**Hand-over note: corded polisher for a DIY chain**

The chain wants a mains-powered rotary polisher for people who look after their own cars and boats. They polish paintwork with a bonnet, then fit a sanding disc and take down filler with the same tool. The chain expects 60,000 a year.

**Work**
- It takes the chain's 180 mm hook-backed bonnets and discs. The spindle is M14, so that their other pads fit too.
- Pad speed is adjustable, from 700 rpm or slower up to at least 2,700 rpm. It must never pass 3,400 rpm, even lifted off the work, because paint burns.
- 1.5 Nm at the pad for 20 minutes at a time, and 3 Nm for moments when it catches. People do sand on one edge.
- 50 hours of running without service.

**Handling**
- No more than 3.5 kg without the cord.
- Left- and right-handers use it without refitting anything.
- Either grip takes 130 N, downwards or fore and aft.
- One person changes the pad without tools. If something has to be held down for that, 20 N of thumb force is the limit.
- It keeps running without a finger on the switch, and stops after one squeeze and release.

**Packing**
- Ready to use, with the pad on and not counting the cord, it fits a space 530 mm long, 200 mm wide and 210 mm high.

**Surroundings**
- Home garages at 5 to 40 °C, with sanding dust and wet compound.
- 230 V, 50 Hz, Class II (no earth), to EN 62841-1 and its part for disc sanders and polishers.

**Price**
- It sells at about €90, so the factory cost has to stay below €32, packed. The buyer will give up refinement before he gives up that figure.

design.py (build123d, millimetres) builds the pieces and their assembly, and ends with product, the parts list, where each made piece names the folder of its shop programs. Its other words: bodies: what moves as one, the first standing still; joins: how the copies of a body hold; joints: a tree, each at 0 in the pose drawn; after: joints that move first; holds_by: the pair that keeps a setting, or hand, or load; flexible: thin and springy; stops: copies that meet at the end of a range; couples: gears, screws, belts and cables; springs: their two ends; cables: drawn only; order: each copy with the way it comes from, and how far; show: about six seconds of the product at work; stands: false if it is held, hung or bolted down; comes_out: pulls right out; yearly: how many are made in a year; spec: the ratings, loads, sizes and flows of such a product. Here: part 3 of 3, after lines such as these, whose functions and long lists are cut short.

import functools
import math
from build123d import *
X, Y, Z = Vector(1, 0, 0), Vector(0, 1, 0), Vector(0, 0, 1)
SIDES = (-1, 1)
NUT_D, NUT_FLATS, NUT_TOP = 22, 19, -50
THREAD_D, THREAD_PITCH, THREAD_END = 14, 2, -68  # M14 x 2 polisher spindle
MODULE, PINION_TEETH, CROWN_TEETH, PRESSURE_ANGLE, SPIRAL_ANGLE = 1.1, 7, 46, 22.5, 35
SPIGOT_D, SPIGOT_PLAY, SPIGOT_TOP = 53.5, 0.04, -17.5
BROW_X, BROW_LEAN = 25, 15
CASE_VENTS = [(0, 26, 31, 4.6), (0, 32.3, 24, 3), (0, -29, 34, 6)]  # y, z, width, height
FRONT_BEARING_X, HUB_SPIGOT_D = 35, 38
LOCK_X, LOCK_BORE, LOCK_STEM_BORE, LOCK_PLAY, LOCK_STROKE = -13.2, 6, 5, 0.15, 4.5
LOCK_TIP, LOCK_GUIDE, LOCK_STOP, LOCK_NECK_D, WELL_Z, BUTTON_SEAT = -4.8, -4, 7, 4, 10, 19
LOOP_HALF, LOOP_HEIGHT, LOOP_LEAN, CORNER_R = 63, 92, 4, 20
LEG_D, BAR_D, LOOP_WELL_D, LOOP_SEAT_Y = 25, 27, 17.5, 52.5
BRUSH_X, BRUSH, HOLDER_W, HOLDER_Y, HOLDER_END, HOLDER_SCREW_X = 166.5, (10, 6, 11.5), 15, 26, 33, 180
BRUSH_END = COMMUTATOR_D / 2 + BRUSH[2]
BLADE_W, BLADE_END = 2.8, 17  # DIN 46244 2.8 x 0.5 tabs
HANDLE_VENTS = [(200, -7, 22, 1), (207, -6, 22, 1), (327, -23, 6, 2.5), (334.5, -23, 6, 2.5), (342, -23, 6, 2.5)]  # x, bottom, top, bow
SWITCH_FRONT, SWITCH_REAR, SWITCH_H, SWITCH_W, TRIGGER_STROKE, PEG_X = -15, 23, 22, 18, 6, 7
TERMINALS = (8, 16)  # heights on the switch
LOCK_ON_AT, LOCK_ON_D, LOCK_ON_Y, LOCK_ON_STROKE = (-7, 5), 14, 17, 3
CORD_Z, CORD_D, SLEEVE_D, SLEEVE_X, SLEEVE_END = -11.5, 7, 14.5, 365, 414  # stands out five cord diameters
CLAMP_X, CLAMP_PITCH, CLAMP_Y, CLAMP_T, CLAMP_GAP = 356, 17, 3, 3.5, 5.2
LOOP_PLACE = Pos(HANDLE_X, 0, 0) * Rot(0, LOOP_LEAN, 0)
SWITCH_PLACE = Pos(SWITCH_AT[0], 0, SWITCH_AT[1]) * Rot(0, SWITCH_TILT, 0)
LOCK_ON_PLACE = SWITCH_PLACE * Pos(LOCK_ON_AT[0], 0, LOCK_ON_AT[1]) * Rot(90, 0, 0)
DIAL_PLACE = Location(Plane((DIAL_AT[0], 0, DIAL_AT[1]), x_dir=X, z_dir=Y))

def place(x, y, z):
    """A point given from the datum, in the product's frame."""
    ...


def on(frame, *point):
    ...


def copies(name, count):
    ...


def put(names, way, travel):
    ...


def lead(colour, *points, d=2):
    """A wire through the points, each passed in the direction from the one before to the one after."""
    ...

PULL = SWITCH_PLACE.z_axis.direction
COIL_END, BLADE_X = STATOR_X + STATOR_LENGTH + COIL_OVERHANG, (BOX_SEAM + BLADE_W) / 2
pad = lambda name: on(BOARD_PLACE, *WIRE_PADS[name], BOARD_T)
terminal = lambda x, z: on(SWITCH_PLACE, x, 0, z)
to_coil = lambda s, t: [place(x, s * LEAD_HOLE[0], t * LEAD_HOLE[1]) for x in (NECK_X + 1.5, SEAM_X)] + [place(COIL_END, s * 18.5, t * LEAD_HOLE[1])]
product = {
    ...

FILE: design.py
    "joints": [
        {"name": "motor", "type": "hinge", "on": "frame", "moves": "rotor", "at": place(FRONT_BEARING_X, 0, 0), "axis": [1, 0, 0]},
        {"name": "spindle", "type": "hinge", "on": "frame", "moves": "spindle", "at": place(0, 0, SPIGOT_TOP), "axis": [0, 0, 1]},
        {"name": "pad", "type": "screw", "on": "spindle", "moves": "pad", "at": place(0, 0, NUT_TOP), "axis": [0, 0, 1], "pitch": THREAD_PITCH,
         "range": [(THREAD_END - NUT_TOP) / THREAD_PITCH * 360, 0], "comes_out": True, "after": {"lock": LOCK_STROKE}},
        {"name": "lock", "type": "slide", "on": "frame", "moves": "lock", "at": place(LOCK_X, 0, WELL_Z), "axis": [0, 0, -1], "range": [0, LOCK_STROKE]},
        {"name": "trigger", "type": "slide", "on": "frame", "moves": "trigger", "at": on(SWITCH_PLACE, 0, 0, 0), "axis": list(PULL), "range": [0, TRIGGER_STROKE], "holds_by": ["Switch plunger-1", "Switch-1"]},
        {"name": "lock-on", "type": "slide", "on": "frame", "moves": "lock-on", "at": on(LOCK_ON_PLACE, 0, 0, 10), "axis": [0, 1, 0], "range": [0, LOCK_ON_STROKE], "after": {"trigger": TRIGGER_STROKE}},
        {"name": "dial", "type": "hinge", "on": "frame", "moves": "dial", "at": on(DIAL_PLACE, 0, 0, 0), "axis": [0, 1, 0], "range": [-135, 135], "holds_by": ["Potentiometer shaft-1", "Potentiometer-1"]},
    ],
    "stops": [
        {"joint": "pad", "at": 0, "between": ["Pad nut-1", "Spindle-1"]},
        {"joint": "lock", "at": 0, "between": ["Lock pin-1", "Gear case-1"]}, {"joint": "lock", "at": LOCK_STROKE, "between": ["Lock button-1", "Gear case-1"]},
        {"joint": "trigger", "at": 0, "between": ["Switch plunger-1", "Switch-1"]}, {"joint": "trigger", "at": TRIGGER_STROKE, "between": ["Trigger-1", "Switch-1"]},
        {"joint": "lock-on", "at": 0, "between": ["Switch pin-1", "Switch-1"]}, {"joint": "lock-on", "at": LOCK_ON_STROKE, "between": ["Lock-on button-1", "Switch-1"]},
    ],
    "couples": [{"follows": "spindle", "drive": "motor", "ratio": PINION_TEETH / CROWN_TEETH, "between": ["Crown gear-1", "Armature-1"]}],
    "springs": [{"copy": "Lock spring-1", "from": ["frame", place(LOCK_X, 0, WELL_Z)], "to": ["lock", place(LOCK_X, 0, BUTTON_SEAT)]}],
    "cables": [
        lead("black", place(SLEEVE_END + 1, 0, CORD_Z), place(CLAMP_X - 7, 0, CORD_Z), d=CORD_D),
        *[lead(colour, place(CLAMP_X - 7, 0, CORD_Z + k * 3 - 1.5), place(305, 0, k * 4 - 9), terminal(SWITCH_REAR + 3, TERMINALS[k])) for k, colour in enumerate(("blue", "brown"))],
        lead("brown", terminal(SWITCH_FRONT - 3, TERMINALS[1]), place(227, 7, 7), place(223, 12.5, -6), place(208, 13, -12), place(195, 7, -20), place(185, -2, -21), pad("live")),
        lead("blue", terminal(SWITCH_FRONT - 3, TERMINALS[0]), place(226, 5, 1), place(222, 10, -8), place(208, 10, -16), place(195, 5, -24), place(185, -2, -27.5), pad("neutral")),
        lead("black", pad("motor"), place(195, -2, 10), place(193.5, 8, 15), place(186, 17, 17), place(174, 20.5, 17), *to_coil(1, 1)),
        lead("white", pad("return"), place(187.5, -5, -26), place(180, -5, -24), place(176, -11, -20.5), place(172, -19, -17), *to_coil(-1, -1)),
        *[lead("red", place(BRUSH_X - BLADE_X, s * (HOLDER_Y + 0.3), s * (1 - BLADE_END)), place(BRUSH_X - BLADE_X, s * 24.5, s * -19), *to_coil(s, -s), d=1.5) for s in SIDES],
        *[lead("orange", *(place(BRUSH_X + x, s * y, -s * z) for x, y, z in ((0, BRUSH_END - 1, 2.5), (0, BRUSH_END - 0.5, 5.5), (0, 29, 6.6), (1, 31, 11), (BLADE_X, 29, 18), (BLADE_X, HOLDER_Y + 0.3, BLADE_END - 1))), d=1.2)
          for s in SIDES],  # the brushes' leads, with slack for 6 mm of wear
    ],
    "spec": {
        "volts": 230, "watts": 1100, "grams": 3200, "mates": [["Spindle-1", "M14"]],
        "work": [{"drive": "motor", "by": "motor", "out": "spindle", "newtons": 3000, "rated": 550}],
        "loads": [*({"on": "Loop handle-1", "newtons": 150, "way": list(way), "at": on(LOOP_PLACE, 0, 0, LOOP_HEIGHT + BAR_D / 2)} for way in (-Z, -X)),
                  {"on": "Left handle-1", "newtons": 150, "way": [0, 0, -1], "at": place(290, -12, 24)}, {"joint": "spindle", "newton_metres": 3.5}],
        "flows": [{"of": "air", "in": place(HANDLE_VENTS[3][0], -12, -8), "out": place(BROW_X + 4, 0, CASE_VENTS[0][1]), "bore": 3}],
    },

    # The gears are greased before the spindle goes in, and the wires are joined before the right handle goes on; neither has a step
    "order": [
        put("Motor housing", Z, 0), put("Bearing cup", -X, 150), put("Stator", -X, 120), put(copies("Stator screw", 2), -X, 120), put("Shroud", -X, 50),
        {"group": "rotor", "steps": [put("Armature", Z, 0), put("Fan", -X, 60), put("Insulating washer", X, 30), put(["Rear bearing inner", "Rear bearing outer"], X, 20),
                                     {"group": "front bearing", "steps": [put("Inner cover", Z, 0), put(["Front bearing inner", "Front bearing outer"], -X, 20)]},
                                     put("@front bearing", -X, 40), put("Circlip-2", -X, 30)]},
        put("@rotor", -X, 160),
        {"group": "head", "steps": [put("Gear case", Z, 0), put("Needle bearing", -Z, 50), put("Lock pin", -Z, 70), put("Lock spring", Z, 30), put("Lock button", Z, 30)]},
        put("@head", -X, 40), put(copies("Case screw", 4), -X, 90),
        {"group": "spindle", "steps": [put("Lower cover", Z, 0), put(["Spindle bearing inner", "Spindle bearing outer"], Z, 20), put("Retainer", Z, 10), put(copies("Retainer screw", 3), Z, 20),
                                       put("Spindle", -Z, 50), put("Shim", Z, 30), {"put": ["Key-1"], "path": [[0, 4, 0], [0, 0, 30]]}, put("Crown gear", Z, 30), put("Circlip", Z, 20)]},
        put("@spindle", -Z, 50), put(copies("Cover washer", 4), -Z, 30), put(copies("Cover screw", 4), -Z, 30),
        *[{"group": f"brush {k}", "steps": [put(f"{name}-{k}", -s * Y, 25) for name in ("Brush holder", "Brush box", "Brush spring", "Brush")]} for k, s in enumerate(SIDES, 1)],
        *[put(name, s * Y, 40) for k, s in enumerate(SIDES, 1) for name in (f"@brush {k}", f"Holder screw-{k}", f"Name plate-{k}")],
        put("Left handle", -Y, 50),
        {"group": "controller", "steps": [put("Board", Z, 0), put(["Potentiometer", "Potentiometer shaft"], Y, 20),
                                          {"group": "triac", "steps": [put("Triac", Z, 0), put("Heat sink", -Z, 10), put("Triac screw", Z, 10), put("Triac nut", -Z, 10)]},
                                          put("Dial", Y, 20), put("@triac", Y, 30)]},
        put("@controller", Y, 60), put(copies("Board screw", 2), Y, 60),
        {"group": "switch", "steps": [put(["Switch", "Switch plunger", "Switch pin"], Z, 0), put("Trigger", -PULL, 20), put("Lock-on button", -Y, 20)]},
        put("@switch", Y, 50), put("Cord sleeve", Y, 30), put("Cord clamp", Y, 30), put(copies("Clamp screw", 2), Y, 30),
        put("Grip", Y, 40), put("Right handle", Y, 50), put(copies("Handle screw", 5), Y, 50),
        put("Arch", -X, 90), put("Loop handle", -LOOP_PLACE.x_axis.direction, 80),
        *[put(f"Loop {name}-{k + 1}", s * Y, 50) for k, s in enumerate(SIDES) for name in ("washer", "screw")],
        {"group": "pad", "steps": [put("Pad core", Z, 0), put("Pad nut", Z, 10), put("Pad", Z, 0), put("Hook sheet", -Z, 10)]},
        put("@pad", -Z, 30),
    ],
    "show": [
        {"move": {"lock": LOCK_STROKE}, "seconds": 0.3}, {"move": {"pad": -360}, "seconds": 0.5}, {"move": {"pad": 0}, "seconds": 0.5}, {"move": {"lock": 0}, "seconds": 0.3}, {"move": {"dial": -100}, "seconds": 0.4},
        {"move": {"trigger": TRIGGER_STROKE}, "seconds": 0.4}, {"move": {"lock-on": LOCK_ON_STROKE, "motor": -2400}, "seconds": 1, "steady": True},
        {"move": {"dial": 100, "motor": -7200}, "seconds": 1.2, "steady": True}, {"move": {"motor": -14400}, "seconds": 1.2, "steady": True},
        {"move": {"lock-on": 0, "motor": -16000}, "seconds": 0.4, "steady": True}, {"move": {"trigger": 0, "motor": -16560}, "seconds": 0.5},
    ],
}
